# Tape-guided waiter robot

## Who needs it, and why
Mid-sized restaurants lack runners between kitchen and tables. They want a friendly humanoid waiter that follows floor tape, brings dishes on a tray, speaks to the guests and goes home.

## Business
- 120 a year, built to order
- Build cost up to €4,500; all tooling together up to €25,000

## Work
- Carries 10 kg on its tray, with flat room for a 300 mm plate
- Tray floor 750 to 950 mm high, for seated guests
- At least 0.7 m/s
- 8 hours on one charge

## Size
- At most 600 mm wide, 850 mm long and 1,650 mm high
- Turns round at a table within a 1.2 m circle
- At most 65 kg empty, so that two people can lift it up a step

## Floor and surroundings
- Indoors, on dry or wet tile (friction 0.3 when wet)
- Laden, it climbs and holds on dry ramps of 1 in 12
- Laden, it starts from rest over a 3 mm sill on a dry floor
- A drink spilled on tray or body must not reach the electrics

## Safety
- With the power cut at full speed, laden, it stops within 0.5 m on level wet tile
- A push of at most 150 N on the front of the base cuts the drive, across the full width of the wheels' tracks
- It slows and stops for people in its way
- Emergency stop to ISO 13850, within reach of standing staff
- One person can wheel it aside after a stop

## Must work with
- Magnetic floor tape, 30 mm wide
- 125 kHz tags in the floor at each table

## Service
- The battery comes out without taking the upper body apart

## Design

## Ten kilograms held out in front

The tray decides this machine. It must hang ahead of the body so that a guest can reach it, yet the robot may be only 600 mm wide and must turn within 1.2 m. I put the tray's centre 301 mm ahead of the drive axle and its front edge at 482 mm.

For turning I compare drive wheels at the back with drive wheels in the middle. Turning about the middle, the tray's rounded corner sweeps a radius of 517 mm, a circle of 1.03 m. With the axle 160 mm further back the circle grows to 1.34 m, which fails. So two driven wheels stand on the centre line, 380 mm apart, with four swivel casters round them.

Powered arms would please guests, but the payload alone asks 100 N × 0.301 m = 30 N m at the shoulders, all day. Four joint drives would eat the cost aim and add nothing to the delivery. The arms are fixed: bent steel tubes, 25 × 2 mm, inside light sleeves.

For energy I allow 50 W on average, so 8 hours need 400 Wh. Two sealed lead-acid batteries of 12 V, 22 Ah hold 528 Wh. Lithium would be lighter, but it costs more, and here weight is useful: 13 kg of battery sits behind the axle and balances part of the tray.

## Keeping the wheels pressed to the floor

I reckon with 55 kg empty and 65 kg laden, or 638 N. A ramp of 1 in 12 takes 53 N, and rolling at 2% another 13 N. That is 66 N, or 2.5 N m per wheel at 75 mm radius. A 60 W motor at 3,000 rpm gives 0.19 N m; through 30:1 at 70% efficiency that is 4 N m. Speed is 100 rpm × π × 0.15 m = 0.79 m/s. The sill needs more, by my estimate about 140 N from rest, or 5.3 N m per wheel, within the 8 N m peak.

Grip is harder. Six wheels on a rigid chassis let a driven wheel hang over a dip, so each drive unit gets its own sprung arm. Its pivot can lie ahead of the axle or behind it. Ahead, at 80 mm and 42 mm high, each newton of thrust presses the wheel down by 42/80 = 0.53 N. With 122 N on each wheel at rest, the pair pushes 2 × 0.6 × 122 / (1 − 0.6 × 0.53) = about 210 N on a dry floor, and 87 N on wet tile. With the pivot behind, the sign turns and the dry figure falls to 111 N, too little for the sill.

The spring gives 1.36 N/mm and acts 132 mm from the pivot, so the wheel's load changes by 1.36 × (132/80)² = 3.7 N per millimetre. A nut on the spring's post sets the load. A pin in a slot leaves the wheels free until they differ by about 5 mm, then joins the arms so that the full track resists a sideways push.

The arm is 6 mm steel plate. One bore centres both gearhead and bearing housing. A jaw coupling keeps the wheel's side load off the gearhead. For a bump I allow 400 N on a wheel; the outer of the two 6002 bearings then sees 400 × 45.5/17 = 1,070 N, against a static rating of 2.85 kN.

## Stopping, and feeling a shin

Each motor has a 0.1 N m spring-applied brake, so 3 N m at the wheel and 80 N for the pair. On wet tile the tyres slip first, at 2 × 0.3 × 122 / (1 + 0.3 × 0.53) = 63 N, as braking eases the load on the trailing arms. The laden robot carries ½ × 65 × 0.79² = 20 J, so it stops in 0.32 m, plus some 0.08 m while the brakes close.

An infrared sensor behind a low window halves the speed at 1.25 m and stops the robot at 0.65 m, which still leaves 0.40 m ahead of the tray. Nothing watches or feels the way behind, so the controller bars backing; the robot turns on the spot instead.

For contact, a bare rubber strip round the base would sense only its own height. Instead the whole front cowl floats on four rubber mounts, 16 N/mm together, 1 mm before safety edges at hem and top. The edges need 2 mm and 25 N, so a push that moves the cowl evenly trips at 3 × 16 + 2 × 25 = 98 N at most. One more edge below the hem catches toes. Its underside is 13 mm above the floor, and a 1 in 12 ramp rises only 7.6 mm between the front caster and that edge.

Stop button, safety edges and charger interlock share one normally closed loop. It drops the motor contactor and the brake relay and disables the drivers.

## A skin that carries nothing

The tray's load runs through arm tubes, shoulder bar and a 40 × 40 × 2 mm steel mast to the decks. The mast is weakest at its 24 mm cable holes, with about 2,050 mm³ of section modulus. A push that tips the robot, plus the payload, makes at most 141 N m there: 69 MPa, against a yield of 235. Leaned on at one corner of the tray, an arm tube takes up to 230 × 0.482 × 426/410 + 15 = 130 N m; with its 770 mm³ that is 169 MPa.

So the shells only need to look good. Injection moulds for bodies this large would break the tooling limit at 120 a year. Hand-laid fibreglass needs cheap moulds but many hours. I vacuum-form 3 mm ABS and route it. Skirt halves share a tool, as do head halves and aprons. Forming wants open shapes, so every shell splits front from back. The elbow halves are the exception: four alike per robot, 480 a year, from one small injection mould.

Small shapes with hollows, such as hands and shoulder caps, are sintered in nylon and painted. Hidden ribs are printed in PETG. Each shell screw clamps a metal sleeve, plate and nut, so plastic creep can't loosen it. The frame is laser-cut, bent and sawn steel; pins, shafts and housings are turned. None of these needs a costly tool. The middle and top decks are aluminium to save mass.

The top deck has no vents and roofs the electrics on the deck below, except the obstacle sensor at its front edge. Strips behind the seams turn spills outward. The palms are closed on top, 6.5 mm under the tray's edge, where a cloth reaches.

## Wires, building and service

I buy gear motors, drivers, contactor, sensors, voice module, speaker, casters, batteries and touch screen. The tape sensor is 160 mm wide and looks at the floor from 30 mm, ahead of the axle; a 125 kHz reader sits in front of it. One loom climbs inside the mast. A thin lead runs through each arm tube to the tray. The motor leads have slack for the arms' swing, and the back panel's leads have loops and plugs.

Building goes upward: chassis and casters, drive units pinned in from below, batteries, decks, mast, shells, arms, tray, head. For service, four screws free hatch and rear cowl. The pack is then unplugged, unstrapped and slid out at the back. Without power the brakes slip only at about 110 N, and pushed that hard at hand height the robot can tip. So a helper battery of 24 V, 1.2 Ah comes with each robot. It stands in the empty pan, plugs into the pack's socket and feeds the release button; the two brakes take 8 W, or 0.33 A. With the cowls off, a wheel slides off outward and a whole drive unit drops out below.

## Against the brief

Met by the layout:
- Width 538 mm of 600, length 751 mm of 850, height 1,500 mm of 1,650; turning circle 1.03 m of 1.2.
- Tray floor at 857.5 mm, between 750 and 950, with 347 × 330 mm of it flat and free beside the call pad for the 300 mm plate.
- Speed 0.79 m/s, where 0.7 is asked; tape and tags each have their sensor; the battery comes out below the untouched upper body.

Calculated, to be tested:
- Payload 10 kg; 55 kg empty of the 65 allowed, to be weighed; 8 hours, using 76% of the nominal charge. An aged pack may reach 23.5 V sooner, which sends the robot home; that must be worked out, and larger batteries fitted if it does.
- Ramp: 66 N needed and 107 N rated; 53 N to hold and 80 N of brake. Sill: 140 N against 210 N.
- Stop on wet tile in about 0.4 m of the 0.5 allowed. Bumper at up to 98 N of 150 for an even push, with pushes near the flanks still to be measured; its low edges reach 220 mm to each side, past the tyres at 210.
- Reading tape and tags from 30 mm, close under a steel chassis.
- Spills on tray and body, also at the obstacle sensor and the open screw holes in the rear shells.
- Wheeling aside: about 25 N with the release button held; with the pack out, the helper battery feeds it.

Missed:
- Slowing and stopping for people: the infrared sensor isn't safety-rated, and looks out only 296 mm above the floor.
- Standing firm when a guest leans on the tray: the rear casters lift at about 115 N.
- Emergency stop to ISO 13850: it is 893 mm high on the back, within standing reach, but the panel behind its red head is white. It needs a yellow plate there, and the stop loop's performance level must be worked out.

Not costed: build, against €4,500 a robot, and tooling, against €25,000. Both must be priced before release, with the scanner included. Formed shells, fixed arms, lead-acid batteries and laser-cut steel serve those aims.

I accept some weak spots, but not those that can hurt someone. The front casters touch the floor 152 mm ahead of the axle, and I estimate the laden centre of mass at 34 mm. So at most 638 × (152 − 34)/(482 − 152) = 230 N on the tray's front edge tips the laden robot, and as the sprung wheels push up too, its rear casters lift at about half of that, so a guest must not lean on it. Someone will, so the front casters must stand 350 mm ahead and wider apart, with the bumper before them: then the rear ones lift only at (638 × (350 − 34) − 2 × 122 × 350)/(482 − 350) = about 880 N. Bumper, mast, arms and spring travel must be reckoned anew for that. About 25 N sideways at the shoulder makes the empty robot lean 0.75 degrees before the tie takes hold. Nothing feels contact at the tray or the back. The bumper yields less than the stopping distance; it only cuts the drive. So a safety-rated scanner must replace the obstacle sensor, open the stop loop itself and let the robot drive on once the way is clear, with a second sensor at tray height and safety edges round the tray's front and outside the hands; their places, their leads through the arms and the price must be worked out. On a wet floor a 3 mm sill must be taken rolling.

## It may still fall on a guest

The front casters' new stance, the scanner, the sensor at tray height, the safety edges at tray and hands and the stop button's yellow plate are not in the model that follows yet, and every one of them holds up its release.

design.py (build123d, millimetres) builds the pieces and their assembly, and ends with product, the parts list, where each made piece names the folder of its shop programs. Its other words: bodies: what moves as one, the first standing still; joins: how the copies of a body hold; joints: a tree, each at 0 in the pose drawn; flexible: thin and springy; stops: copies that meet at the end of a range; followers: pushed along until they touch; rolls: how it runs on the floor; springs: their two ends; cables: drawn only; order: each copy with the way it comes from, and how far; show: about six seconds of the product at work; along: threaded on before the wire is fixed; pushed: stays until it is moved on; in_place: wound, tied or threaded where it sits; carries: the load of its use; yearly: how many are made in a year; spec: the ratings, loads, sizes and flows of such a product; drives: what moves each axis; tools: tool points with their payload; tolerances: datums, sizes and fits that matter, by piece. Part 1 of 4:

FILE: design.py
"""Tape-guided waiter robot: a sprung two-wheel base, a steel mast and arms, and glossy shells. It faces -y; its left is +x."""

import functools
import math
from bisect import bisect
from itertools import accumulate

from build123d import *


# ---------------------------------------------------------------- shells
WALL = 3
BOND = 0.2  # adhesive between two pieces
SEAM = 0.5  # each half stops this far short of the parting plane
REVEAL = 1  # between a formed shell and a cap or ring beside it
LAP, LAP_WALL, LAP_INSET = 14, 2, WALL + BOND  # strips behind the seams
COWL_LAP, SKIRT_LAP, WAIST_LAP, TORSO_LAP = (32, 438), (470, 788), (790, 814), (816, 1040)
CROWN_LAP, CROWN_RISE = 10, 47  # half width of the head's strip, and its ends above the head's middle

# Yellow cowl, as radius and height; it stands one wall proud of the white skirt
COWL = [(228, 10), (236, 28), (249, 60), (260, 100), (267, 150), (269, 200), (260, 280), (247, 340), (230, 400), (210, 460), (190, 520), (183, 542)]
HEM_Z, COWL_TOP = 30, 519
SCOOP = [(0, 254), (42, 265), (80, 298), (112, 340), (139, 385), (162, 430), (178, 475), (186, 521)]  # half of the U, as x and z
TIP_EDGE = [(453, 37), (475, 30), (497, 22), (COWL_TOP, 11.5)]  # the U above the seam, as height and degrees from the flank
APRON_Z, SKIRT_SEAM_Z, SKIRT_SEAM, APRON_BACK = 236, 452, 2, 20  # the seam runs all round, through the yellow too
BASE_TOP = SKIRT_SEAM_Z - SKIRT_SEAM / 2
COWL_GAP, COWL_LAP_TURN = 8, 1  # the front half is the bumper, and slides back into this gap at the flanks
PACKER, PACKER_TURN = (12, 5), 2.75  # sets the bumper's lap strips in, so that they run 5.4 clear of the rear half
COWL_LAP_INSET = LAP_INSET + PACKER[1] + BOND
WINDOW, WINDOW_Z, WINDOW_Y, WINDOW_LEAN = (88, 52), 296, -245, 11
WINDOW_HOLE, PANE = (84, 48), (82, 46, 2)
HATCH, HATCH_Z, HATCH_LAP, HATCH_FACE_Y, HATCH_LEAN, COVER_WAY_D = (190, 112), 393, 10, 220.5, 18, 11
COVER_FLOOR, COVER_SINK = 4, 9  # under and round the screws of hatch, rear cowl and shoulder caps

# Rows of height, half width, depth in front, depth behind and fullness (2 is an ellipse)
# The skirt's lower edge overhangs the aprons, so that spills drip off outside
SKIRT = ((425, 222, 222, 222, 2), (453, 211, 211, 211, 2), (520, 186, 186, 186, 2), (590, 169, 161, 161, 2), (646, 156, 139, 139, 2.1),
         (700, 147, 122, 122, 2.2), (750, 140, 111, 111, 2.3), (800, 136, 105, 105, 2.3), (830, 134, 102, 102, 2.3))
TORSO = ((780, 137, 107, 107, 2.3), (800, 136, 105, 105, 2.3), (840, 135, 102, 102, 2.3), (880, 137, 103, 103, 2.4), (950, 147, 110, 104, 2.5),
         (1015, 157, 120, 105, 2.6), (1050, 162, 122, 105, 2.7), (1083, 167, 119, 104, 2.7), (1108, 169, 113, 101, 2.7), (1131, 167, 105, 96, 2.7),
         (1155, 162, 92, 87, 2.6), (1170, 152, 82, 79, 2.5), (1186, 124, 71, 71, 2.3), (1199, 90, 65, 65, 2.1), (1208, 69, 63, 63, 2),
         (1218, 63, 62, 62, 2), (1230, 62, 62, 62, 2), (1275, 62, 62, 62, 2))
FRONT, BACK = 2, 3  # the columns of depth
WAIST_Z, NECK_TOP, NECK_D, ARMHOLE_X = 800, 1234, 124, 161
SKIRT_SPAN, TORSO_SPAN = (BASE_TOP + SKIRT_SEAM, WAIST_Z - 0.5), (WAIST_Z + 0.5, NECK_TOP)
BELLY_D, BELLY_Z, BELLY_BACK, SPEAKER_CIRCLE = 122, 721, -92, 106
SOUND_RINGS, SOUND_SLOT, SOUND_SPOKE, TAPPING_PILOT = (44, 33, 22), 2, 8, 2.8
DRAIN_D, DRAIN_DROP = 4, 56.5  # lets spills out of the pocket before the speaker
POD, POD_Z, POD_Y, POD_DRAFT = (204, 186), 955, 116, 10  # flat control panel on the back
SCREEN_HOLE, SCREEN_Z = (176, 104), 980
CONTROL_Z, CONTROL_PITCH, CONTROL_HOLE = 893, 46, 22.3  # IEC 60947-5-1 panel hole
CONTROLS = {name: (k - 1.5) * CONTROL_PITCH for k, name in enumerate(("key", "stop", "release", "charge"))}

HEAD_R, HEAD_HALF, HEAD_Z, CHIN_Z = 126, 132, 1368, 1244
VISOR_T, VISOR_SPAN, VISOR_BACK = 2, (1315, 1449), 34
VISOR = [(0, 1444), (101, 1424), (106, 1380), (97, 1331), (0, 1322)]  # brow, upper corner, cheek, lower corner, chin
EAR_D, EAR_X, EAR_HIGH, EAR_BEND, EAR_SPIGOT = 94, 118, 30, (39, 20), 60
EAR_SCREWS = [(20, 13), (20, -13)]  # y and z from the ear's middle

SHOULDER_Z, CAP_R, CAP_END, CAP_DOME, CAP_SCREW_X = 1108, 59, 253, 46, 171
CAP_RIM = 0.8  # radius on the rim round the upper arm, so that the wall doesn't run out to a knife edge
ARM_X, ARM_D, ELBOW_Z, ELBOW_R, CUFF, SLEEVE_GAP = 205, 66, 821, 41, 45, 35
CUFF_D, CUFF_BORE, CUFF_DRAFT = ARM_D + 6, ARM_D + 0.2, 1
WRIST_Y, WRIST_D, LIMB_WALL = -240, 54, 2.5
# The palm is shut on top, and lies far enough under the tray for a cloth. The hand slides on past the tray posts by a slot, which a flush cover seals;
# the cover's collar takes the lead up into the tray's hollow rim, above its drip edge. A weep hole lies at the lowest point
PALM_Z, PALM_DECK, PALM_SLOT, PALM_COVER, PALM_COLLAR = 847.5, 4.5, 16, (21, 2), (14, 18, 10)  # cover: width, thickness; collar: bore, outside, height
WEEP_D, WEEP_Y = 4, -292
# Rows of y, centre x, centre z, half width and half height
PALM = [(WRIST_Y, ARM_X, ELBOW_Z, 27, 27), (-265, 206, 823, 30, 30), (-300, 207, 826, 32, 34), (-335, 207, 829, 33, 35), (-370, 208, 832, 31, 31),
        (-395, 209, 837, 26, 24), (-414, 210, 842, 18, 16), (-424, 211, 845, 8, 8)]
THUMB = [(-250, 222, 836, 4, 6), (-266, 225, 848, 10, 18), (-295, 228, 856, 12, 23), (-340, 229, 856, 12, 22), (-380, 229, 857, 11, 17), (-400, 228, 859, 8, 10), (-408, 227, 860, 4, 4)]

TRAY, TRAY_Y, TRAY_Z, TRAY_HIGH, TRAY_WALL, TRAY_CORNER, TRAY_DRAFT = (442, 362), -301, 854, 14, 3.5, 42, 8
TRAY_WELL = (378, 332)
TRAY_SCREWS = [(x, TRAY_Y + y) for x in (-140, 140) for y in (-58, 58)]
THUMB_KEY_Y, THUMB_KEY_D, THUMB_HOLE, TRAY_SINK = -316, 12, 12.5, 9
PEG_Y, PEG_HOLE = 9.5, 2.2  # a peg keeps the dish sensor aimed across the tray
LENS_RISE = 4.5  # the dish sensor looks across 15 above the tray's floor, under the rim of a flat plate
CALL_PAD_AT = (-173, -362)

# Ribs that tie the shells to the frame. Ribs and blocks are bonded in a fixture that holds them by their holes and the shell by its rim;
# the wide holes of the tabs leave 1.5 each way to set the seams by. A flanged nut is bonded into each front leg and a flanged sleeve into each rear one,
# so that the screw clamps sleeve, tab and nut, all metal, and no plastic
RIB_H, RIB_LEG, RIB_X, RIB_BORE, RIB_WAY, INSERT_D = 16, 20, 51, 10, 8, 6
RIB_FLANGE, RIB_SHANK, RIB_NUT_LONG, RIB_SLEEVE_LONG = (14, 2), RIB_BORE - BOND, 12, 36
SKIRT_YOKE, TORSO_YOKE, HEAD_YOKE = 20, 16, 28  # what is left of a rib between its legs
SKIRT_RIB_Z, TORSO_RIB_Z = (540, 636), (828, 1068)
HEAD_RIB_X, HEAD_RIB_RISE = 24, 90

# ---------------------------------------------------------------- base
CLEAR = {3: 3.4, 4: 4.5, 5: 5.5, 6: 6.6, 8: 9}  # ISO 273 medium clearance holes
PITCH = {3: 0.5, 4: 0.7, 5: 0.8, 6: 1, 8: 1.25}
CHASSIS_R, CHASSIS_Z, CHASSIS_T = 242, 70, 6
CHASSIS_TOP = CHASSIS_Z + CHASSIS_T
TRACK, WHEEL_D, WHEEL_W, WHEEL_HUB = 380, 150, 40, 32
AXLE_Z = WHEEL_D / 2
WHEEL_IN = TRACK / 2 - WHEEL_W / 2
CASTER_D, CASTER_TRAIL, CASTER_HOLES, CASTER_PLATE = 50, 16, 42, 2.5
FRONT_CASTER, REAR_CASTER = (66, -168), (98, 161)  # as far out as they can swivel inside band and hem
MOTOR_WELL_X, MOTOR_WELL_Y, WHEEL_PLAY, WHEEL_NOTCH = (22, 170), -56, 5, 168
SHELF_X, SHELF_Y = 109, 33  # this corner of each well stays, and carries the spring's bridge
BLOCK, BLOCK_R, BLOCK_TURNS = (44, 23), 213, (120, 180, 240)  # the rear cowl rests on the chassis by these

# Bumper: the front cowl stands on four rubber mounts, 16 N/mm in all, 1 mm before two safety edges, one at its hem and one at its top.
# A third edge, under the hem, catches toes. The two low ones span the tracks of the wheels.
BAND_R, BAND_T, BAND_Z, BAND_ANGLE, BAND_WAY = 225, 3, 13, 130, 7
EDGE, EDGE_Z = (15, 14), (BAND_Z, 51)
TOP_BAND_R, TOP_BAND_Z, TOP_BAND_ANGLE, TOP_EDGE_Z = 193.5, 421, 100, 423
MOUNT_D, MOUNT_HIGH, MOUNT_STUD, MOUNT_TAP, MOUNT_R, MOUNT_TURNS = 16, 20, 10, 6, 219, (-80, -18, 18, 80)
MOUNT_BLOCK, DRIVER_WAY = (30, 9), 10  # block: width, and reach past its mount; a driver reaches the mounts' screws through the chassis

MOTOR_FACE, MOTOR_SQUARE, MOTOR_CIRCLE, MOTOR_PILOT, MOTOR_GRIP, MOTOR_SHAFT = 90, 80, 94, 40, 60, 24  # an 80 mm right-angle gearhead with its shaft on centre
MOTOR_CAN, MOTOR_BRAKE = (57, 82), (50, 22)  # they stand upright on the gearhead
SWING_T, PIVOT_Y, PIVOT_Z, SWING = 6, -80, 42, 7
SWING_BORE = MOTOR_PILOT + 0.05  # one bore centres both the gearhead and the bearing housing
SWING_EYE, SWING_NECK_Z, NOSE_PAST, NOSE_Z = 18, 66, 20, 48  # the neck widens against the wheel's twist, and the nose runs on past the spring post
SWING_X = MOTOR_FACE + SWING_T / 2
HOUSING_X = MOTOR_FACE + SWING_T
HOUSING_D, HOUSING_FLANGE, HOUSING_CIRCLE, HOUSING_END, HOUSING_SPIGOT = 46, (70, 7), 58, 72.5, 3
BEARING = (15, 32, 9)  # 6002
SHAFT_SEAT, HOUSING_SEAT = BEARING[0] + 0.01, BEARING[1]  # m5 and H7: the outer rings slide in by hand, and float between lip and circlip
BEARING_X = (140, 157)
CIRCLIP = (33.7, 1.2, 1.3)  # DIN 472 for a 32 bore: groove, thickness, groove width
CIRCLIP_X = BEARING_X[0] - 0.1 - CIRCLIP[1]
COUPLING_D, COUPLING_LONG, COUPLING_HUB, COUPLING_SCREW, SPIDER = 25, 34, 11, 5, (8.5, 10)  # size 12; spider: hole and width
COUPLING_X = MOTOR_FACE + MOTOR_SHAFT - COUPLING_HUB
SHAFT_X, SHAFT_NOSE, SHAFT_FLAT, SHAFT_COLLAR = COUPLING_X + COUPLING_LONG - COUPLING_HUB, 12, 5, 19
SHAFT_END = WHEEL_IN + WHEEL_HUB - 0.5
KEY_X, KEY_LONG, KEY_W, KEYWAY_DEEP = 178, 12, 5, 3  # DIN 6885 key 5 x 5
PIVOT_D, PIVOT_TUBE, BUSH = 10, (22, 56), (14, 10, 18, 2)  # bush: outside, length, flange, its thickness
CLEVIS_T, CLEVIS_GAP, CLEVIS_W, CLEVIS_SCREW = 4, 61, 28, 13
DOWEL, CLEVIS_DOWEL, DOWEL_SLIP, DOWEL_SLOT = (4, 10), 22, 0.03, 2  # ISO 2338; two in the chassis set each clevis square, by a hole and a slot, and with it the wheel
POST_X, POST_Y, POST_Z, POST_D, POST_NECK, POST_SHOULDER = 137, 52, 20.5, 14, 10, 50
POST_PITCH, POST_THREAD, SPRING_NUT, SPRING_SET = 1.5, 20, (21, 7), 5  # the nut sets the wheel's load, 3.4 N a turn, and has 5 mm to go each way
SEAT_W, SEAT_PAST, SEAT_SLOT = 32, 18, (14, 18)
SEAT_Z = NOSE_Z - SWING_T
PAD_D, PAD_T, BUMP_D, SPRING_WAY = 22, 4, 38, 26
SPRING_LONG, SPRING_D, SPRING_WIRE, SPRING_FREE, SPRING_COILS = 56, 20, 1.8, 90, 13
SPRING_TOP = SEAT_Z + SWING_T + SPRING_LONG
POST_TOP = SPRING_TOP + SPRING_NUT[1] + SPRING_SET
BRIDGE_T, BRIDGE_GAP, BRIDGE_W = 4, 44, 28
# Each wheel follows the floor alone. A pin on the left arm runs free in a slot on the right one until the wheels differ by 5 mm;
# only then does it take hold, so that their whole track resists a push from the side
TIE_Y, TIE_Z, TIE_H, TIE_GAP, TIE_PLAY = 52, 34, 20, 3, 8.5
TIE_PIN, TIE_THREAD, TIE_TIP = (8, 12), 6, 11  # ISO 7379 shoulder screw
TIE_SLOT_W, TIE_EYE = 12, (24, 35)
TIE_SLOT_Y = TIE_Y + TIE_GAP

BATTERY, BATTERY_Y, BATTERY_POLE = (181, 77, 167), (94.5, 172), (80, 24.5)
PAN_T, PAN_W, PAN_HIGH, PAN_STUD_Y, PAN_RELIEF = 2, 186, 22, (85, 190), 9
PAN_FLOOR = CHASSIS_TOP + PAN_T
PACK_Y = (BATTERY_Y[0] - BATTERY[1] / 2, BATTERY_Y[1] + BATTERY[1] / 2)
STRAP_X, STRAP_W, STRAP_T = 44, 25, 1.2
PACK_PLUG, PACK_PLUG_AT, PACK_PLUG_IN, PACK_PLUG_SCREW = (36, 48, 16), (122, 95), 15, (9.5, 20)  # the 50 A size of battery connectors
FLOOR_SENSOR_Z, SPACER_D, SPACER_LONG = 30, 12, 20
TAPE_Y, TAPE_SCREW, TAG_Y, TAG_SCREW = -110, 52, -172, 30
CHASSIS_WAY, CHASSIS_WAYS = 12, [(-30, TAPE_Y), (0, TAG_Y), (-30, -213)]  # leads of the tape sensor, tag reader and bumper

PILLAR_D, PILLAR_LONG, PILLAR_TAP, TOMMY_D = 16, 181, 24, 5
PILLARS = [(x, y) for x in (-155, 155) for y in (-105, 105)]
DECK_R, DECK_T, TOP_R, TOP_T = 238, 5, 201, 5
DECK_Z = CHASSIS_TOP + PILLAR_LONG
DECK = DECK_Z + DECK_T
TOP_Z = DECK + PILLAR_LONG
TOP = TOP_Z + TOP_T
# The top deck is the roof over the electrics: they all stand inside its rim, and the mast's foot covers its one opening
GROMMET_HOLE, LOOM_HOLE = 24, 28
DECK_WAYS = [(112, -25), (-112, -25), (-98, -145), (PACK_PLUG_AT[0], 75)]
MOUNT_TOP = DECK + MOUNT_HIGH
BRACKET_W, BRACKET_T, BRACKET_FOOT, BRACKET_HIGH, BRACKET_EYE, BRACKET_SCREW, BRACKET_PITCH = 70, 4, 30, 27, 18, 21, 25
HATCH_Y, EYE_Y, APRON_Y = 192, -194, 232  # outer faces of the brackets for hatch, obstacle sensor and rear cowl
DRIVER, DRIVER_X = (60, 100, 25), 160
CONVERTER, CONVERTER_AT = (60, 78, 28), (-75, 50)
VOICE, VOICE_AT = (46, 66, 20), (75, 45)
CUT_OFF, CUT_OFF_AT = (46, 66, 22), (-12, 55)
RADIO, RADIO_AT = (36, 62, 16), (108, -110)
CONTACTOR, CONTACTOR_AT, CONTACTOR_SHOULDER = (45, 68, 57), (62, -25), 42
RESISTOR, RESISTOR_AT = (28, 66, 16), (-72, -26)
RAIL_Y, RAIL_LONG, RAIL_SCREW = 140, 200, 91
FUSE_X, BREAKER_X, CHARGE_FUSE_X, DIODE_X, TERMINAL_X, KEY_FUSE_X, END_STOP_X = 61, 42, 28, 17, -12, -39, (-79, 75)
BRAKE_FUSE_X, BRAKE_RELAY_X, SUPPRESSOR_X, PRECHARGE_X, SLIM = -48, -56, -63, -70, 6.2
BOARD, BOARD_Y, BOARD_LIFT, BOARD_T, BOARD_CORNER = (150, 90), -108, 10, 1.6, 3
BOARD_HOLES = [(x, y) for x in (-69, 69) for y in (-39, 39)] + [(0, -24), (0, 24)]
PLUGS = {"tape": (-50, -36), "tag": (-30, -36), "bumper": (-12, -36), "obstacle": (8, -36), "radio": (30, -36), "voice": (50, -36),
         "power": (-52, 36), "brake": (-38, 36), "stop": (-24, 36), "screen": (-7, 36), "face": (13, 36), "dish": (33, 36), "button": (50, 36),
         "left driver": (66, 0), "right driver": (-66, 0), "precharge": (66, 19), "contactor": (66, -20), "top edge": (-13, -26)}

# ---------------------------------------------------------------- mast and arms
MAST, MAST_WALL, MAST_CORNER = 40, 2, 4
FOOT, FOOT_HOLES, PLATE_T, FOOT_WAY = 120, 90, 6, 33
BAR_Z, BAR_HALF, CLINCH_HOLE = 1090, 180, 5.4
BAR_WAYS = [(-1, 25), (1, 18)]  # lower or upper wall, and diameter
TAB, TAB_T = (44, 24), 4
TUBE_D, TUBE_WALL, TUBE_BEND, TUBE_END, TUBE_WAY = 25, 2, 50, -368, 8
FLANGE_D, FLANGE_CIRCLE, FLANGE_BORE = 59.6, 44, 16
FLANGE_Z = BAR_Z - 2 * PLATE_T
SHOULDER_PLATE_D, SHOULDER_TONGUE = 62, (64, 50)
STUD_Y, STUD_D, STUD_SPIGOT, STUD_SEAT = (-258, -352), 14, 10, 3
CARRIER, CARRIER_T, CARRIER_LIP, CARRIER_LIP_W = (428, 170), 2, 16, 330
CARRIER_BREAK = 0.3  # its cut edges are chamfered so much; the chamfers are left out of the solid
CARRIER_Z, CARRIER_WINDOW, CARRIER_PITCH, CARRIER_NOTCH = TRAY_Z - CARRIER_T, (84, 86), 108, 20
COLLAR_D, COLLAR_Z, COLLAR_HIGH, COLLAR_SOCKET, COLLAR_GRUB = 66, 1216, 40, 34, 9
COLLAR_TOP = COLLAR_Z + COLLAR_HIGH
COLLAR_SCREWS = [(-16, 22), (16, 22)]
HEAD_PLATE_T, HEAD_PLATE_X, HEAD_FLAP, HEAD_FOOT = 4, 105, (32, 48), (64, 32)
HEAD_WEB_ENDS, HEAD_WEB_SIDES = 84, 76
HEAD_WINDOWS = [((30, 62), HEAD_Z - 58), ((92, 56), HEAD_Z + 18)]
FACE, FACE_Z, FACE_LIFT = (140, 70), 1380, 70
FACE_HOLES = [(x, y) for x in (-64, 64) for y in (-29, 29)]
FACE_PLUG = (0, 12)
LOOP_X, LOOP_Y, LOOP_Z = 112, (47, 50), (690, 1040)  # service loops of the control panel's leads: 350 of slack, to plug in with the back shell held off
SCREEN_LOOP, BUTTON_LOOP_Y = (44, 40), (27, 56)
PANEL_PLUG, ARM_PLUG, ARM_LOOP = (12, 36), (7.5, 14), (232, -12, 1140)  # the arm plugs pass the holes of the arm tubes

UP = (Align.CENTER, Align.CENTER, Align.MIN)
DOWN = (Align.CENTER, Align.CENTER, Align.MAX)
CUT, KEEP = Mode.SUBTRACT, Mode.INTERSECT


# ================================================================ shapes that several pieces share
def room(x, y, z):
    """A box between two values on each axis."""
    return Solid.make_box(x[1] - x[0], y[1] - y[0], z[1] - z[0], Plane((x[0], y[0], z[0])))


def front_room(z0, z1, back=SEAM, half=400):
    return room((-half, half), (-400, -back), (z0, z1))


def rod(d, start, way, long):
    return Solid.make_cylinder(d / 2, long, Plane(start, z_dir=way))


def circle_points(d, first=45, count=4):
    return [(d / 2 * math.cos(math.radians(first + 360 * k / count)), d / 2 * math.sin(math.radians(first + 360 * k / count))) for k in range(count)]


def turned(*profile):
    """The solid that a profile of diameters and heights gives about z."""
    with BuildPart() as p:
        with BuildSketch(Plane.XZ):
            Polygon(*[(d / 2, z) for d, z in profile], align=None)
        revolve(axis=Axis.Z)
    return p.part


def sleeve(inside, outside, z0, z1):
    return turned((inside, z0), (outside, z0), (outside, z1), (inside, z1))


def folded(thick, *corners):
    """The section of a sheet that runs through these corners, with an inside radius of one thickness."""
    with BuildSketch() as s:
        with BuildLine():
            FilletPolyline(*corners, radius=1.5 * thick)
        trace(line_width=thick)
    return s.sketch


def even(rows, step):
    """Rows at even steps, on curves that pass through the given ones and never overshoot them."""
    runs = [math.hypot(b[0] - a[0], max(abs(b[1] - a[1]), abs(b[2] - a[2]))) for a, b in zip(rows, rows[1:])]
    rates = [[(v - u) / h for u, v in zip(a, b)] for a, b, h in zip(rows, rows[1:], runs)]
    slopes = [rates[0], *([2 * p * q / (p + q) if p * q > 0 else 0 for p, q in zip(a, b)] for a, b in zip(rates, rates[1:])), rates[-1]]
    marks, count, out = [0, *accumulate(runs)], round(sum(runs) / step), []
    for i in range(count + 1):
        k = min(bisect(marks, s := marks[-1] * i / count), len(runs)) - 1
        t, h = (s - marks[k]) / runs[k], runs[k]
        out.append([(1 + 2 * t) * (1 - t) ** 2 * a + t * (1 - t) ** 2 * h * p + t * t * (3 - 2 * t) * b + t * t * (t - 1) * h * q
                    for a, b, p, q in zip(rows[k], rows[k + 1], slopes[k], slopes[k + 1])])
    return out


def ring(z, half, deep, full, count=28):
    """Points round one section, from the middle of the back."""
    ways = [(-math.sin(2 * math.pi * k / count), math.cos(2 * math.pi * k / count)) for k in range(count)]
    return [Vector(half * u / (size := (abs(u) ** full + abs(v) ** full) ** (1 / full)), deep * v / size, z) for u, v in ways]


@functools.cache
def skin(rows, depth=FRONT, inset=0):
    """The body through these rows, as deep behind as in front, and smaller all over by inset."""
    grid = [ring(*r) for r in even([(r[0], r[1], r[depth], r[4]) for r in rows], 11 if rows is TORSO else 28)]
    wires = []
    for i, points in enumerate(grid):
        below, above, moved = grid[max(i - 1, 0)], grid[min(i + 1, len(grid) - 1)], []
        for k, point in enumerate(points):
            out = (points[(k + 1) % len(points)] - points[k - 1]).cross(above[k] - below[k]).normalized()
            if i in (0, len(grid) - 1):  # the two ends stay flat
                out = Vector(out.X, out.Y) / (1 - out.Z**2)
            moved.append(point - out * inset)
        wires.append(Wire([Edge.make_spline(moved, periodic=True, parameters=list(range(len(moved) + 1)))]))
    return Solid.make_loft(wires)


@functools.cache
def bulb(inset=0):
    """The round lower body, smaller all over by inset."""
    line = Edge.make_spline([Vector(r, z) for r, z in COWL])
    points = [line @ (k / 24) + (line % (k / 24)).rotate(Axis.Z, 90) * inset for k in range(25)]
    with BuildPart() as p:
        with BuildSketch(Plane.YZ):
            with BuildLine():
                Spline(*points)
                Polyline(points[-1], (0, points[-1].Y), (0, points[0].Y), points[0])
            make_face()
        revolve(axis=Axis.Z)
    return p.part


@functools.cache
def skull(inset=0):
    with BuildPart() as p:
        with BuildSketch(Plane.YZ):
            with Locations((0, HEAD_Z)):
                Ellipse(HEAD_R - inset, HEAD_HALF - inset)
            split(bisect_by=Plane.YZ)
        revolve(axis=Axis.Z)
    return p.part


@functools.cache
def pod(inset=0):
    """The raised control panel of the back shell."""
    lean, deep = math.radians(POD_DRAFT), 70
    with BuildPart() as p:
        for back in (inset, deep):
            grow = back * math.tan(lean) - inset / math.cos(lean)
            with BuildSketch(Plane.XZ.offset(POD_Y - back)):
                with Locations((0, POD_Z)):
                    RectangleRounded(POD[0] + 2 * grow, POD[1] + 2 * grow, 18 + grow)
        loft()
        fillet(p.faces().sort_by(Axis.Y)[0].edges(), 8 - inset)
    return p.part


def scoop(less=0):
    """The U of the cowl, as x and z."""
    points = [(x - less, z + less) if x else (0, z + less) for x, z in SCOOP]
    with BuildSketch() as s:
        with BuildLine():
            Spline(*[(-x, z) for x, z in points[:0:-1]], *points)
            x, z = points[-1]
            Polyline((x, z), (x, z + 30), (-x, z + 30), (-x, z))
        make_face()
    return s.sketch


def visor_opening():
    brow, upper, cheek, lower, chin = VISOR
    other = lambda p: (-p[0], p[1])
    with BuildSketch() as s:
        with BuildLine():
            ThreePointArc(other(upper), brow, upper)
            ThreePointArc(upper, cheek, lower)
            ThreePointArc(lower, chin, other(lower))
            ThreePointArc(other(lower), other(cheek), other(upper))
        make_face()
        fillet(s.vertices(), 19)
    return s.sketch


def rounds(d, places):
    with BuildSketch() as s:
        with Locations(*places):
            Circle(d / 2)
    return s.sketch


def oblong(size, z, corner):
    with BuildSketch() as s:
        with Locations((0, z)):
            RectangleRounded(*size, corner)
    return s.sketch


def prism(sketch):
    """What an outline in x and z covers, from the parting plane forward."""
    with BuildPart() as p:
        with BuildSketch(Plane.XZ.offset(-5)):
            add(sketch)
        extrude(amount=400)
    return p.part


def screw_ways(x, heights):
    return rounds(RIB_BORE + 1, [(side * x, z) for side in (-1, 1) for z in heights])


def panel_openings():
    return oblong(SCREEN_HOLE, SCREEN_Z, 6) + rounds(CONTROL_HOLE, [(x, CONTROL_Z) for x in CONTROLS.values()])


# ================================================================ shells: each is built facing -y, and the rear ones are turned round
def make_cowl_half():
    with BuildPart() as p:
        add(bulb())
        add(front_room(HEM_Z, BASE_TOP, COWL_GAP / 2), mode=KEEP)
        add(bulb(WALL), mode=CUT)
        add(prism(scoop()), mode=CUT)
    return p.part


def make_left_cowl_tip():
    """The cowl's end above the seam; bonded to the skirt all over, so that nothing runs in behind it. Its edge stands square on the skirt, a full wall thick."""
    with BuildPart() as p:
        for z, turn in TIP_EDGE:
            with BuildSketch(Plane.XY.offset(z)):
                Polygon((0, 0), Vector(300, 0).rotate(Axis.Z, -turn), (300, 0), align=None)
        loft()
        add(front_room(HEM_Z, WAIST_Z), mode=KEEP)
        add(skin(SKIRT, FRONT, -WALL - BOND), mode=KEEP)
        add(skin(SKIRT, FRONT, -BOND), mode=CUT)
    return p.part


def make_right_cowl_tip():
    with BuildPart() as p:
        add(mirror(make_left_cowl_tip(), Plane.YZ, mode=Mode.PRIVATE))
    return p.part


def apron(opening):
    """The white panel behind the U of the cowl."""
    with BuildPart() as p:
        add(bulb(WALL + BOND))
        add(front_room(APRON_Z, BASE_TOP, APRON_BACK), mode=KEEP)
        add(bulb(2 * WALL + BOND), mode=CUT)
        add(prism(opening), mode=CUT)
    return p.part


def window_opening():
    return oblong(WINDOW_HOLE, WINDOW_Z, 4)


def hatch_opening():
    return oblong([v - 2 * HATCH_LAP for v in HATCH], HATCH_Z, 10)


def make_apron_front():
    return apron(window_opening())


APRON_SCREWS = [(x, DECK + BRACKET_EYE) for x in (-BRACKET_PITCH, BRACKET_PITCH)]


def make_apron_back():
    return apron(hatch_opening() + rounds(COVER_WAY_D, APRON_SCREWS))


HATCH_SPAN = (HATCH_Z - HATCH[1] / 2, HATCH_Z + HATCH[1] / 2)
HATCH_SCREW_Z = TOP_Z - BRACKET_EYE
HATCH_SCREWS = [(x, HATCH_SCREW_Z) for x in (-BRACKET_PITCH, BRACKET_PITCH)]
HATCH_INWARD = Vector(0, 1, 0).rotate(Axis.X, -HATCH_LEAN)
HATCH_WAYS = [Vector(x, -HATCH_FACE_Y, z) for x, z in HATCH_SCREWS]


def make_service_hatch():  # gives a hand the way to fuse and breaker
    with BuildPart() as p:
        add(bulb())
        add(front_room(*HATCH_SPAN, half=HATCH[0] / 2), mode=KEEP)
        add(bulb(WALL), mode=CUT)
        add([rod(COVER_WAY_D, at - HATCH_INWARD * 5, HATCH_INWARD, 15) for at in HATCH_WAYS], mode=CUT)
    return p.part


def cover_block(inset, back, spots):
    """Bonded behind a cover, and screwed against a deck bracket through two ways in that cover."""
    middle = spots[0][1]
    with BuildPart() as p:
        add(bulb(inset + BOND / 2))
        add(front_room(middle - RIB_H / 2, middle + RIB_H / 2, back, BRACKET_W / 2), mode=KEEP)
        for d, floor in ((CLEAR[4], 0), (COVER_SINK, COVER_FLOOR)):
            with BuildSketch(Plane.XZ.offset(back + floor)):
                add(rounds(d, spots))
            extrude(amount=40, mode=CUT)
    return p.part


def make_hatch_block():
    return cover_block(WALL, HATCH_Y, HATCH_SCREWS)


def make_apron_block():
    return cover_block(2 * WALL + BOND, APRON_Y, APRON_SCREWS)


WINDOW_PLANE = Plane((0, WINDOW_Y, WINDOW_Z), x_dir=(1, 0, 0), z_dir=(0, math.cos(math.radians(WINDOW_LEAN)), -math.sin(math.radians(WINDOW_LEAN))))


def make_window_bezel():
    with BuildPart() as p:
        add(bulb(1.4))
        add(prism(oblong(WINDOW, WINDOW_Z, 2)), mode=KEEP)
        with BuildPart(mode=CUT):
            add(bulb(WALL + BOND / 2))
            add(prism(oblong([v - 0.6 for v in WINDOW_HOLE], WINDOW_Z, 4)), mode=CUT)
        split(bisect_by=WINDOW_PLANE, keep=Keep.BOTTOM)
        add(prism(oblong([v - 10 for v in WINDOW_HOLE], WINDOW_Z, 2)), mode=CUT)
    return p.part


def make_sensor_window():
    with BuildPart() as p:
        with BuildSketch():
            RectangleRounded(PANE[0], PANE[1], 4)
        extrude(amount=PANE[2])
    return p.part


def skirt_shell(openings):
    with BuildPart() as p:
        add(skin(SKIRT))
        add(front_room(*SKIRT_SPAN), mode=KEEP)
        add(skin(SKIRT, FRONT, WALL), mode=CUT)
        add(prism(openings), mode=CUT)
    return p.part


def make_skirt_front():
    return skirt_shell(rounds(BELLY_D, [(0, BELLY_Z)]))


def make_skirt_back():
    return skirt_shell(screw_ways(RIB_X, SKIRT_RIB_Z))


def make_belly_grille():
    along = lambda d: rod(d, (0, BELLY_BACK, BELLY_Z), (0, -1, 0), 80)
    bosses = [(x, BELLY_BACK, BELLY_Z + z) for x, z in circle_points(SPEAKER_CIRCLE)]
    with BuildPart() as lip:
        add(along(BELLY_D + 14))
        add(skin(SKIRT, FRONT, WALL + BOND), mode=KEEP)
        add(skin(SKIRT, FRONT, 2 * WALL), mode=CUT)
        add(along(BELLY_D - 3), mode=CUT)
    with BuildPart() as hollow:
        add(along(BELLY_D - 6))
        add(skin(SKIRT, FRONT, WALL), mode=KEEP)
        add([rod(12, at, (0, -1, 0), 80) for at in bosses], mode=CUT)
    with BuildPart() as p:
        add(along(BELLY_D - 0.6))
        add(skin(SKIRT), mode=KEEP)
        add(lip.part)
        add(hollow.part, mode=CUT)
        add([rod(TAPPING_PILOT, at, (0, -1, 0), 11) for at in bosses], mode=CUT)
        add(rod(DRAIN_D, (0, BELLY_BACK - 6, BELLY_Z - DRAIN_DROP), (0, -1, 0), 80), mode=CUT)
        with BuildSketch(Plane.XZ.offset(-BELLY_BACK)):  # sound slots
            with Locations((0, BELLY_Z)):
                for r in SOUND_RINGS:
                    Circle(r + SOUND_SLOT / 2)
                    Circle(r - SOUND_SLOT / 2, mode=CUT)
                for turn in (45, -45):
                    Rectangle(BELLY_D, SOUND_SPOKE, rotation=turn, mode=CUT)
        extrude(amount=80, mode=CUT)
    return p.part


def make_torso_front():
    with BuildPart() as p:
        add(skin(TORSO))
        add(front_room(*TORSO_SPAN, half=ARMHOLE_X), mode=KEEP)
        add(skin(TORSO, FRONT, WALL), mode=CUT)
    return p.part


def make_torso_back():
    with BuildPart() as p:
        add(skin(TORSO, BACK))
        add(front_room(*TORSO_SPAN, half=ARMHOLE_X), mode=KEEP)
        add(pod())
        add(skin(TORSO, BACK, WALL), mode=CUT)
        add(pod(WALL), mode=CUT)
        add(prism(panel_openings() + screw_ways(RIB_X, TORSO_RIB_Z)), mode=CUT)
    return p.part


def make_neck_ring():
    with BuildPart() as p:
        add(turned((COLLAR_D + 0.3, -4), (NECK_D - 2 * (WALL + REVEAL), -4), (NECK_D - 2 * (WALL + REVEAL), 0), (NECK_D, 0), (NECK_D, 6), (COLLAR_D + 0.3, 6)))
        fillet(p.edges().filter_by(GeomType.CIRCLE).group_by(Axis.Z)[-1].sort_by(SortBy.RADIUS)[-1], 5)
    return p.part


def head_shell(openings):
    with BuildPart() as p:
        add(skull())
        add(front_room(CHIN_Z, 1600, half=EAR_X), mode=KEEP)
        add(skull(WALL), mode=CUT)
        add(prism(openings), mode=CUT)
    return p.part


HEAD_RIB_Z = (HEAD_Z - HEAD_RIB_RISE, HEAD_Z + HEAD_RIB_RISE)


def make_head_front():
    return head_shell(visor_opening())


def make_head_back():
    return head_shell(screw_ways(HEAD_RIB_X, HEAD_RIB_Z))


def make_visor():
    with BuildPart() as p:
        add(skull(WALL + BOND))
        add(front_room(*VISOR_SPAN, VISOR_BACK), mode=KEEP)
        add(skull(WALL + BOND + VISOR_T), mode=CUT)
    return p.part


EAR_BOSS = EAR_X + REVEAL - HEAD_PLATE_X


def make_ear_cap():
    """Its axis is z; x points to the back of the head."""
    bosses = [rod(10, (y, z, -EAR_BOSS), (0, 0, 1), 45) for y, z in EAR_SCREWS]

    def dome(inset):
        with BuildPart() as d:
            with BuildSketch(Plane.XZ):
                with BuildLine():
                    rim = (EAR_D / 2 - inset, inset)
                    Spline(rim, tuple(v - 0.7 * inset for v in EAR_BEND), (0, EAR_HIGH - inset), tangents=((-0.1, 1), (-1, 0)))
                    Polyline((0, EAR_HIGH - inset), (0, -EAR_BOSS), (EAR_SPIGOT / 2 - inset, -EAR_BOSS), (EAR_SPIGOT / 2 - inset, inset), rim)
                make_face()
            revolve(axis=Axis.Z)
        return d.part

    with BuildPart() as p:
        add(dome(0))
        with BuildPart(mode=CUT):
            add(dome(2))
            add(bosses, mode=CUT)
        add([rod(TAPPING_PILOT, (y, z, -EAR_BOSS), (0, 0, 1), 10) for y, z in EAR_SCREWS], mode=CUT)
    return p.part


def rib(inner, z, x, tab, yoke):
    """A yoke that is bonded into a shell; its two legs stand on the flanges of their nuts or sleeves, and these on the tabs."""
    with BuildPart() as p:
        add(inner)
        add(room((-x - RIB_LEG / 2, x + RIB_LEG / 2), (-400, -tab / 2 - RIB_FLANGE[1]), (z - RIB_H / 2, z + RIB_H / 2)), mode=KEEP)
        with BuildSketch(Plane.XY.offset(z)):
            RectangleRounded(2 * x - RIB_LEG, -2 * (p.part.bounding_box().min.Y + yoke), 8)
        extrude(amount=RIB_H, both=True, mode=CUT)
        with BuildSketch(Plane.XZ):  # eight-sided, to print without support
            with Locations((-x, z), (x, z)):
                RegularPolygon(RIB_BORE / 2, 8, major_radius=False, rotation=22.5)
        extrude(amount=300, mode=CUT)
    return p.part


def rib_bush(bore, long):
    """The face that bears on the tab is z = 0."""
    flange, thick = RIB_FLANGE
    return turned((bore, 0), (flange, 0), (flange, thick), (RIB_SHANK, thick), (RIB_SHANK, long - 0.5), (RIB_SHANK - 1, long), (bore, long))


def make_rib_nut():
    return rib_bush(5, RIB_NUT_LONG)


def make_rib_sleeve():
    return rib_bush(CLEAR[5], RIB_SLEEVE_LONG)


def make_lower_skirt_rib():
    return rib(skin(SKIRT, FRONT, WALL + BOND), SKIRT_RIB_Z[0], RIB_X, TAB_T, SKIRT_YOKE)


def make_upper_skirt_rib():
    return rib(skin(SKIRT, FRONT, WALL + BOND), SKIRT_RIB_Z[1], RIB_X, TAB_T, SKIRT_YOKE)


def make_waist_rib():
    return rib(skin(TORSO, BACK, WALL + BOND), TORSO_RIB_Z[0], RIB_X, TAB_T, TORSO_YOKE)


def make_chest_rib():
    return rib(skin(TORSO, FRONT, WALL + BOND), TORSO_RIB_Z[1], RIB_X, TAB_T, TORSO_YOKE)


def make_back_rib():
    return rib(skin(TORSO, BACK, WALL + BOND), TORSO_RIB_Z[1], RIB_X, TAB_T, TORSO_YOKE)


def make_head_rib():
    return rib(skull(WALL + BOND), HEAD_RIB_Z[1], HEAD_RIB_X, HEAD_PLATE_T, HEAD_YOKE)


SIDEWAYS = Rot(0, 0, -90)  # brings the left flank to the front


def lap_strip(body, heights, half=LAP, inset=LAP_INSET, wall=LAP_WALL):
    """Bonded behind the edge of a front shell; the rear shell slides over it."""
    with BuildPart() as p:
        add(SIDEWAYS * body(inset))
        add(front_room(*heights, half=half), mode=KEEP)
        add(SIDEWAYS * body(inset + wall), mode=CUT)
    return p.part


def make_cowl_packer():
    return lap_strip(bulb, COWL_LAP, PACKER[0] / 2, wall=PACKER[1])


def make_cowl_strip():
    return lap_strip(bulb, COWL_LAP, inset=COWL_LAP_INSET)


def make_skirt_strip():
    return lap_strip(lambda inset: skin(SKIRT, FRONT, inset), SKIRT_LAP)


def make_torso_strip():
    return lap_strip(lambda inset: skin(TORSO, BACK, inset), TORSO_LAP)


def make_waist_strip():
    """Bonded into the top of a skirt half; it rises behind the torso's edge, and turns spills outward."""
    with BuildPart() as p:
        add(skin(SKIRT, FRONT, LAP_INSET))
        add(front_room(*WAIST_LAP), mode=KEEP)
        add(skin(SKIRT, FRONT, LAP_INSET + LAP_WALL), mode=CUT)
    return p.part


CROWNWARD = Rot(90, 0, 0) * Pos(0, 0, -HEAD_Z)  # brings the crown to the front


def make_head_strip():
    with BuildPart() as p:
        add(CROWNWARD * skull(LAP_INSET))
        add(front_room(-CROWN_LAP, CROWN_LAP, CROWN_RISE), mode=KEEP)
        add(CROWNWARD * skull(LAP_INSET + LAP_WALL), mode=CUT)
    return p.part


def make_cowl_block():
    with BuildPart() as p:
        add(bulb(WALL + BOND))
        add(front_room(CHASSIS_TOP, CHASSIS_TOP + BLOCK[1], BLOCK_R, BLOCK[0] / 2), mode=KEEP)
    return p.part


def make_bumper_block():
    """Bonded into the front apron; a rubber mount is screwed into its insert from below."""
    with BuildPart() as p:
        add(bulb(2 * (WALL + BOND)))
        add(front_room(MOUNT_TOP, MOUNT_TOP + RIB_H, MOUNT_R - MOUNT_BLOCK[1], MOUNT_BLOCK[0] / 2), mode=KEEP)
        add(rod(INSERT_D, (0, -MOUNT_R, MOUNT_TOP), (0, 0, 1), RIB_H), mode=CUT)
    return p.part


# ================================================================ arms and tray
def make_left_shoulder_cap():
    def bullet(inset):
        with BuildPart() as b:
            with BuildSketch(Plane.XZ):
                with BuildLine():
                    x, root, top = CAP_END - CAP_DOME, ARMHOLE_X - 20 - inset, SHOULDER_Z + CAP_R - inset
                    EllipticalCenterArc((x, SHOULDER_Z), CAP_DOME - inset, CAP_R - inset, 0, arc_size=90)
                    Polyline((x, top), (root, top), (root, SHOULDER_Z), (CAP_END - inset, SHOULDER_Z))
                make_face()
            revolve(axis=Axis((0, 0, SHOULDER_Z), (1, 0, 0)))
        return b.part

    screw = (CAP_SCREW_X, MAST / 2, BAR_Z + MAST / 2)  # from behind
    with BuildPart() as chest:
        add(skin(TORSO, FRONT, -REVEAL))
        add(room((0, ARMHOLE_X + REVEAL), (-100, 100), (1020, 1180)), mode=KEEP)
    with BuildPart() as p:
        add(bullet(0))
        with BuildPart(mode=CUT):
            add(bullet(LIMB_WALL))
            add(rod(14, screw, (0, 1, 0), 60), mode=CUT)
        with BuildSketch(Plane.XY.offset(SHOULDER_Z - 70)):
            with Locations((ARM_X - 50, 0)):
                SlotCenterToCenter(100, ARM_D + 2 * REVEAL)
        extrude(amount=50, mode=CUT)
        outside, under = bullet(0).shell(), p.edges().filter_by_position(Axis.X, ARMHOLE_X, CAP_END).filter_by_position(Axis.Z, 0, SHOULDER_Z - CAP_R / 2)
        fillet([e for e in under if outside.distance_to(e.center()) < 0.01], CAP_RIM)
        add(chest.part, mode=CUT)
        add(rod(CLEAR[4], screw, (0, 1, 0), 60), mode=CUT)
        add(rod(COVER_SINK, (screw[0], screw[1] + COVER_FLOOR, screw[2]), (0, 1, 0), 60), mode=CUT)
    return p.part


def make_right_shoulder_cap():
    with BuildPart() as p:
        add(mirror(make_left_shoulder_cap(), Plane.YZ, mode=Mode.PRIVATE))
    return p.part


UPPER_ARM_LONG = FLANGE_Z + PLATE_T - ELBOW_Z - SLEEVE_GAP


def make_upper_arm():
    with BuildPart() as p:
        with BuildSketch():
            Circle(ARM_D / 2)
            Circle(ARM_D / 2 - WALL, mode=CUT)
        extrude(amount=UPPER_ARM_LONG)
    return p.part


def knuckle(r, d, reach):
    """A ball with a cuff upward and a cuff forward, whose ends have draft."""
    with BuildPart() as p:
        Sphere(r, rotation=(45, 0, 90))
        for way in (Vector(0, 0, 1), Vector(0, -1, 0)):
            add(rod(d, (0, 0, 0), way, reach + 2))
            split(bisect_by=Plane(way * reach, z_dir=way + (math.tan(math.radians(CUFF_DRAFT)), 0, 0)), keep=Keep.BOTTOM)
    return p.part


def make_elbow_half():
    """Two like halves make one elbow."""
    with BuildPart() as p:
        add(knuckle(ELBOW_R, CUFF_D, CUFF))
        add(knuckle(ELBOW_R - LIMB_WALL, CUFF_BORE, CUFF + 2), mode=CUT)
        split(bisect_by=Plane.YZ.offset(BOND / 2))
    return p.part


FOREARM_LONG = -WRIST_Y - SLEEVE_GAP - BOND


def make_forearm():
    inside = 2 * LIMB_WALL
    return turned((ARM_D, 0), (ARM_D, 15), (WRIST_D, FOREARM_LONG - 14), (WRIST_D, FOREARM_LONG),
                  (WRIST_D - inside, FOREARM_LONG), (WRIST_D - inside, FOREARM_LONG - 14), (ARM_D - inside, 15), (ARM_D - inside, 0))


def limb(rows, inset=0):
    with BuildPart() as p:
        for y, x, z, half_w, half_h in rows:
            with BuildSketch(Plane.XZ.offset(-y)):
                with Locations((x, z)):
                    Ellipse(half_w - inset, half_h + 0.05 - inset)
        loft()
    return p.part


PALM_COVER_Y = (STUD_Y[1] - 13, WRIST_Y)


def make_left_hand():
    """A mitten that cups the tray's edge, the thumb standing beside the rim."""
    spigot, (cover, thick) = WRIST_D - 2 * LIMB_WALL - 2 * BOND, PALM_COVER
    with BuildPart() as hollow:
        add(limb([(WRIST_Y - 3, *PALM[0][1:]), *PALM[1:-2]], WALL + 0.5))
        split(bisect_by=Plane.XY.offset(PALM_Z - PALM_DECK), keep=Keep.BOTTOM)
    with BuildPart() as p:
        add(limb(PALM))
        add(limb(THUMB))
        add(rod(spigot, (ARM_X, WRIST_Y + 12, ELBOW_Z), (0, -1, 0), 12))
        add(hollow.part, mode=CUT)
        add(rod(spigot - 2 * LIMB_WALL, (ARM_X, WRIST_Y + 12, ELBOW_Z), (0, -1, 0), 20), mode=CUT)
        add(room((0, TRAY[0] / 2 + REVEAL), (-500, 0), (PALM_Z, 900)), mode=CUT)
        add(room((ARM_X - PALM_SLOT / 2, ARM_X + PALM_SLOT / 2), (STUD_Y[1] - 9, 0), (ELBOW_Z, 900)), mode=CUT)
        add(room((ARM_X - cover / 2, ARM_X + cover / 2), (PALM_COVER_Y[0], 0), (PALM_Z - thick, 900)), mode=CUT)
        add(rod(WEEP_D, (ARM_X, WEEP_Y, ELBOW_Z), (0, 0, -1), 40), mode=CUT)
    return p.part


def make_palm_cover():
    """Bonded into the palm and against the forearm, and sealed round the tray posts."""
    (wide, thick), (bore, collar, high), (front, back) = PALM_COVER, PALM_COLLAR, PALM_COVER_Y
    with BuildPart() as p:
        with BuildSketch():
            with Locations((0, (front + back) / 2)):
                Rectangle(wide - 2 * BOND, back - front - 2 * BOND)
            add(rounds(STUD_D + 2 * BOND, [(0, y) for y in STUD_Y]), mode=CUT)
        extrude(amount=thick)
        add(rod(collar, (0, THUMB_KEY_Y, 0), (0, 0, 1), high + thick))
        add(rod(bore, (0, THUMB_KEY_Y, 0), (0, 0, 1), high + thick), mode=CUT)
    return p.part


def make_right_hand():
    with BuildPart() as p:
        add(mirror(make_left_hand(), Plane.YZ, mode=Mode.PRIVATE))
    return p.part


def tray_body(inset, below=0):
    """The tray filled in beneath, smaller all over by inset, and carried on below its foot."""
    lean = math.radians(TRAY_DRAFT)
    side = lambda down: down * math.tan(lean) - inset / math.cos(lean)
    with BuildPart() as p:
        for z in (-below, TRAY_HIGH - inset):
            with BuildSketch(Plane.XY.offset(z)):
                RectangleRounded(TRAY[0] + 2 * side(-z), TRAY[1] + 2 * side(-z), TRAY_CORNER + side(-z))
        loft()
        with BuildPart(mode=CUT) as well:
            for z in (TRAY_WALL - inset, TRAY_HIGH + 2):
                with BuildSketch(Plane.XY.offset(z)):
                    grow = -side(TRAY_WALL - z)
                    RectangleRounded(TRAY_WELL[0] + 2 * grow, TRAY_WELL[1] + 2 * grow, 20 + grow)
            loft()
            fillet(well.faces().sort_by(Axis.Z)[0].edges(), 1 + inset)
        fillet(p.faces().sort_by(Axis.Z)[-1].edges(), TRAY_WALL + 1.5 - inset)
    return p.part

def make_tray():
    with BuildPart() as p:
        add(tray_body(0))
        add(tray_body(TRAY_WALL, 6), mode=CUT)
        with Locations(*[(x, y - TRAY_Y, TRAY_WALL) for x, y in TRAY_SCREWS]):
            CounterSinkHole(CLEAR[4] / 2, TRAY_SINK / 2, depth=6, counter_sink_angle=90)
        with Locations(*[(x, THUMB_KEY_Y - TRAY_Y, TRAY_HIGH) for x in (-ARM_X, ARM_X)]):
            Hole(THUMB_HOLE / 2, depth=5)
        with Locations((-ARM_X, THUMB_KEY_Y - TRAY_Y + PEG_Y, TRAY_HIGH)):
            Hole(PEG_HOLE / 2, depth=5)
    return p.part


CARRIER_Y = sum(STUD_Y) / 2
CARRIER_HOLES = [(x, y - CARRIER_Y) for x in (-ARM_X, ARM_X) for y in STUD_Y]
CARRIER_LIP_Y = CARRIER[1] / 2 + 2.5 * CARRIER_T


def carrier_web():
    with BuildSketch() as s:
        RectangleRounded(*CARRIER, 6)
        with GridLocations(CARRIER_PITCH, 0, 3, 1):
            RectangleRounded(*CARRIER_WINDOW, 12, mode=CUT)
        add(rounds(CLEAR[6], CARRIER_HOLES), mode=CUT)
        add(rounds(CLEAR[4], [(x, y - CARRIER_Y) for x, y in TRAY_SCREWS]), mode=CUT)
        with Locations(*[(x, THUMB_KEY_Y - CARRIER_Y) for x in (-ARM_X - CARRIER_NOTCH / 2, ARM_X + CARRIER_NOTCH / 2)]):
            SlotCenterToCenter(CARRIER_NOTCH, CARRIER_NOTCH, mode=CUT)
    return s.sketch


def make_tray_carrier():
    mid = CARRIER_T / 2
    with BuildPart() as p:
        extrude(carrier_web(), CARRIER_T)
        for side in (-1, 1):
            with BuildSketch(Plane.YZ):
                add(folded(CARRIER_T, (side * CARRIER[1] / 2, mid), (side * CARRIER_LIP_Y, mid), (side * CARRIER_LIP_Y, CARRIER_T - CARRIER_LIP)))
            extrude(amount=CARRIER_LIP_W / 2, both=True)
    return p.part


TUBE_TOP = FLANGE_Z - ELBOW_Z


def make_arm_tube():
    """The corner of its centre line is the origin."""
    with BuildPart() as p:
        with BuildLine(Plane.YZ) as path:
            FilletPolyline((0, TUBE_TOP), (0, 0), (TUBE_END, 0), radius=TUBE_BEND)
        with BuildSketch(Plane.XY.offset(TUBE_TOP)):
            Circle(TUBE_D / 2)
            Circle(TUBE_D / 2 - TUBE_WALL, mode=CUT)
        sweep(path=path.line)
        add([rod(STUD_SPIGOT + 0.2, (0, y, 0), (0, 0, 1), TUBE_D) for y in STUD_Y], mode=CUT)
        add(rod(TUBE_WAY, (0, THUMB_KEY_Y, 0), (0, 0, 1), TUBE_D), mode=CUT)
    return p.part


def make_arm_flange():
    with BuildPart() as p:
        with BuildSketch():
            Circle(FLANGE_D / 2)
            Circle(FLANGE_BORE / 2, mode=CUT)
            add(rounds(6, circle_points(FLANGE_CIRCLE)), mode=CUT)
        extrude(amount=PLATE_T)
    return p.part


STUD_LONG = CARRIER_Z - ELBOW_Z - TUBE_D / 2


def make_tray_post():
    return turned((6, -STUD_SEAT), (STUD_SPIGOT - 1, -STUD_SEAT), (STUD_SPIGOT, 0.5 - STUD_SEAT), (STUD_SPIGOT, 0), (STUD_D, 0), (STUD_D, STUD_LONG - 0.5),
                  (STUD_D - 1, STUD_LONG), (6, STUD_LONG))


# ================================================================ mast and head frame
def box_section(long):
    with BuildPart() as p:
        with BuildSketch():
            RectangleRounded(MAST, MAST, MAST_CORNER)
            RectangleRounded(MAST - 2 * MAST_WALL, MAST - 2 * MAST_WALL, MAST_CORNER - MAST_WALL, mode=CUT)
        extrude(amount=long)
    return p.part


MAST_Z = TOP + PLATE_T
MAST_WAYS = [(-1, BELLY_Z), (1, CONTROL_Z), (1, SCREEN_Z)]  # front or back wall, and height


def make_mast():
    with BuildPart() as p:
        add(box_section(BAR_Z - MAST_Z))
        add([rod(GROMMET_HOLE, (0, 0, z - MAST_Z), (0, side, 0), MAST) for side, z in MAST_WAYS], mode=CUT)
    return p.part


def make_shoulder_bar():
    with BuildPart() as p:
        with Locations(Plane.YZ.offset(-BAR_HALF)):
            add(box_section(2 * BAR_HALF))
        for side, d in BAR_WAYS:
            add(rod(d, (0, 0, 0), (0, 0, side), MAST), mode=CUT)
        add([rod(CLINCH_HOLE, (x, 0, 0), (0, 1, 0), MAST) for x in (-CAP_SCREW_X, CAP_SCREW_X)], mode=CUT)
    return p.part


FOOT_BOLTS = [(x * FOOT_HOLES / 2, y * FOOT_HOLES / 2) for x in (-1, 1) for y in (-1, 1)]


def make_mast_foot():
    with BuildPart() as p:
        with BuildSketch():
            RectangleRounded(FOOT, FOOT, 12)
            Circle(FOOT_WAY / 2, mode=CUT)
            add(rounds(CLEAR[8], FOOT_BOLTS), mode=CUT)
        extrude(amount=PLATE_T)
    return p.part


TAB_HOLE = RIB_X - MAST / 2


def make_mast_tab():
    with BuildPart() as p:
        with BuildSketch() as s:
            Rectangle(*TAB, align=(Align.MIN, Align.CENTER))
            fillet(s.vertices().group_by(Axis.X)[-1], 6)
            add(rounds(RIB_WAY, [(TAB_HOLE, 0)]), mode=CUT)
        extrude(amount=TAB_T)
    return p.part


def make_shoulder_plate():
    with BuildPart() as p:
        with BuildSketch():
            Circle(SHOULDER_PLATE_D / 2)
            with Locations((2 - SHOULDER_TONGUE[0] / 2, 0)):
                RectangleRounded(*SHOULDER_TONGUE, 4)
            Circle(FLANGE_BORE / 2, mode=CUT)
            add(rounds(CLEAR[6], circle_points(FLANGE_CIRCLE)), mode=CUT)
        extrude(amount=PLATE_T)
    return p.part


NECK_TUBE_LONG = COLLAR_Z + COLLAR_SOCKET - BAR_Z - MAST


def make_neck_tube():
    return sleeve(TUBE_D - 2 * TUBE_WALL, TUBE_D, 0, NECK_TUBE_LONG)


COLLAR_BORE, COLLAR_WAY, COLLAR_TAP = TUBE_D + 0.2, 18, 10
GRUB_WAYS = [(math.sin(math.radians(a)), math.cos(math.radians(a)), 0) for a in (-45, 45)]


def make_head_collar():
    with BuildPart() as p:
        add(turned((COLLAR_BORE + 1, 0), (COLLAR_D - 1, 0), (COLLAR_D, 0.5), (COLLAR_D, COLLAR_HIGH - 0.5), (COLLAR_D - 1, COLLAR_HIGH), (COLLAR_WAY, COLLAR_HIGH),
                   (COLLAR_WAY, COLLAR_SOCKET), (COLLAR_BORE, COLLAR_SOCKET), (COLLAR_BORE, 0.5)))
        add([rod(6, (0, 0, COLLAR_GRUB), way, COLLAR_D) for way in GRUB_WAYS], mode=CUT)
        for x, y in COLLAR_SCREWS:
            with Locations(Location((x, y, COLLAR_HIGH))):
                add(tapped(5, COLLAR_TAP), mode=CUT)
    return p.part


def tapped(d, deep):
    """A blind thread from z = 0 downward, with the drilled hole and its point beyond it."""
    core, floor = d - PITCH[d], deep + 3 * PITCH[d]
    return turned((0, 0), (d, 0), (d, -deep), (core, -deep), (core, -floor), (0, -floor - 0.3 * core))


HEAD_WEB_Z = COLLAR_TOP + 3 * HEAD_PLATE_T
HEAD_WEB_X = HEAD_PLATE_X - 3 * HEAD_PLATE_T


def head_web():
    """The upright part of the head bracket, as x and z."""
    half = [(HEAD_WEB_ENDS / 2, HEAD_WEB_Z), (HEAD_WEB_X, HEAD_Z - HEAD_WEB_SIDES / 2), (HEAD_WEB_X, HEAD_Z + HEAD_WEB_SIDES / 2), (HEAD_WEB_ENDS / 2, HEAD_RIB_Z[1] + 10)]
    with BuildSketch() as s:
        Polygon(*half, *[(-x, z) for x, z in half[::-1]], align=None)
        for size, z in HEAD_WINDOWS:
            add(oblong(size, z, 10), mode=CUT)
        add(rounds(RIB_WAY, [(x, z) for x in (-HEAD_RIB_X, HEAD_RIB_X) for z in HEAD_RIB_Z]), mode=CUT)
    return s.sketch


def make_head_bracket():
    t = HEAD_PLATE_T
    with BuildPart() as p:
        with BuildSketch(Plane.XZ):
            add(head_web())
        extrude(amount=t / 2, both=True)
        with BuildSketch(Plane.YZ):
            add(folded(t, (0, HEAD_WEB_Z), (0, COLLAR_TOP + t / 2), (HEAD_FOOT[1], COLLAR_TOP + t / 2)))
        extrude(amount=HEAD_FOOT[0] / 2, both=True)
        for side in (-1, 1):
            with BuildSketch(Plane.XY.offset(HEAD_Z)):
                add(folded(t, (side * HEAD_WEB_X, 0), (side * (HEAD_PLATE_X - t / 2), 0), (side * (HEAD_PLATE_X - t / 2), HEAD_FLAP[0])))
            extrude(amount=HEAD_FLAP[1] / 2, both=True)
            add([rod(4, (side * HEAD_WEB_X, y, HEAD_Z + z), (side, 0, 0), 20) for y, z in EAR_SCREWS], mode=CUT)
        add([rod(CLEAR[5], (x, y, COLLAR_TOP), (0, 0, 1), t) for x, y in COLLAR_SCREWS], mode=CUT)
        add([rod(3, (x, t, FACE_Z + z), (0, -1, 0), 2 * t) for x, z in FACE_HOLES], mode=CUT)
    return p.part


def bare_board(size, holes):
    with BuildPart() as p:
        with BuildSketch():
            RectangleRounded(*size, BOARD_CORNER)
            add(rounds(3.2, holes), mode=CUT)
        extrude(amount=BOARD_T)
    return p.part


def make_face_board():
    return bare_board(FACE, FACE_HOLES)
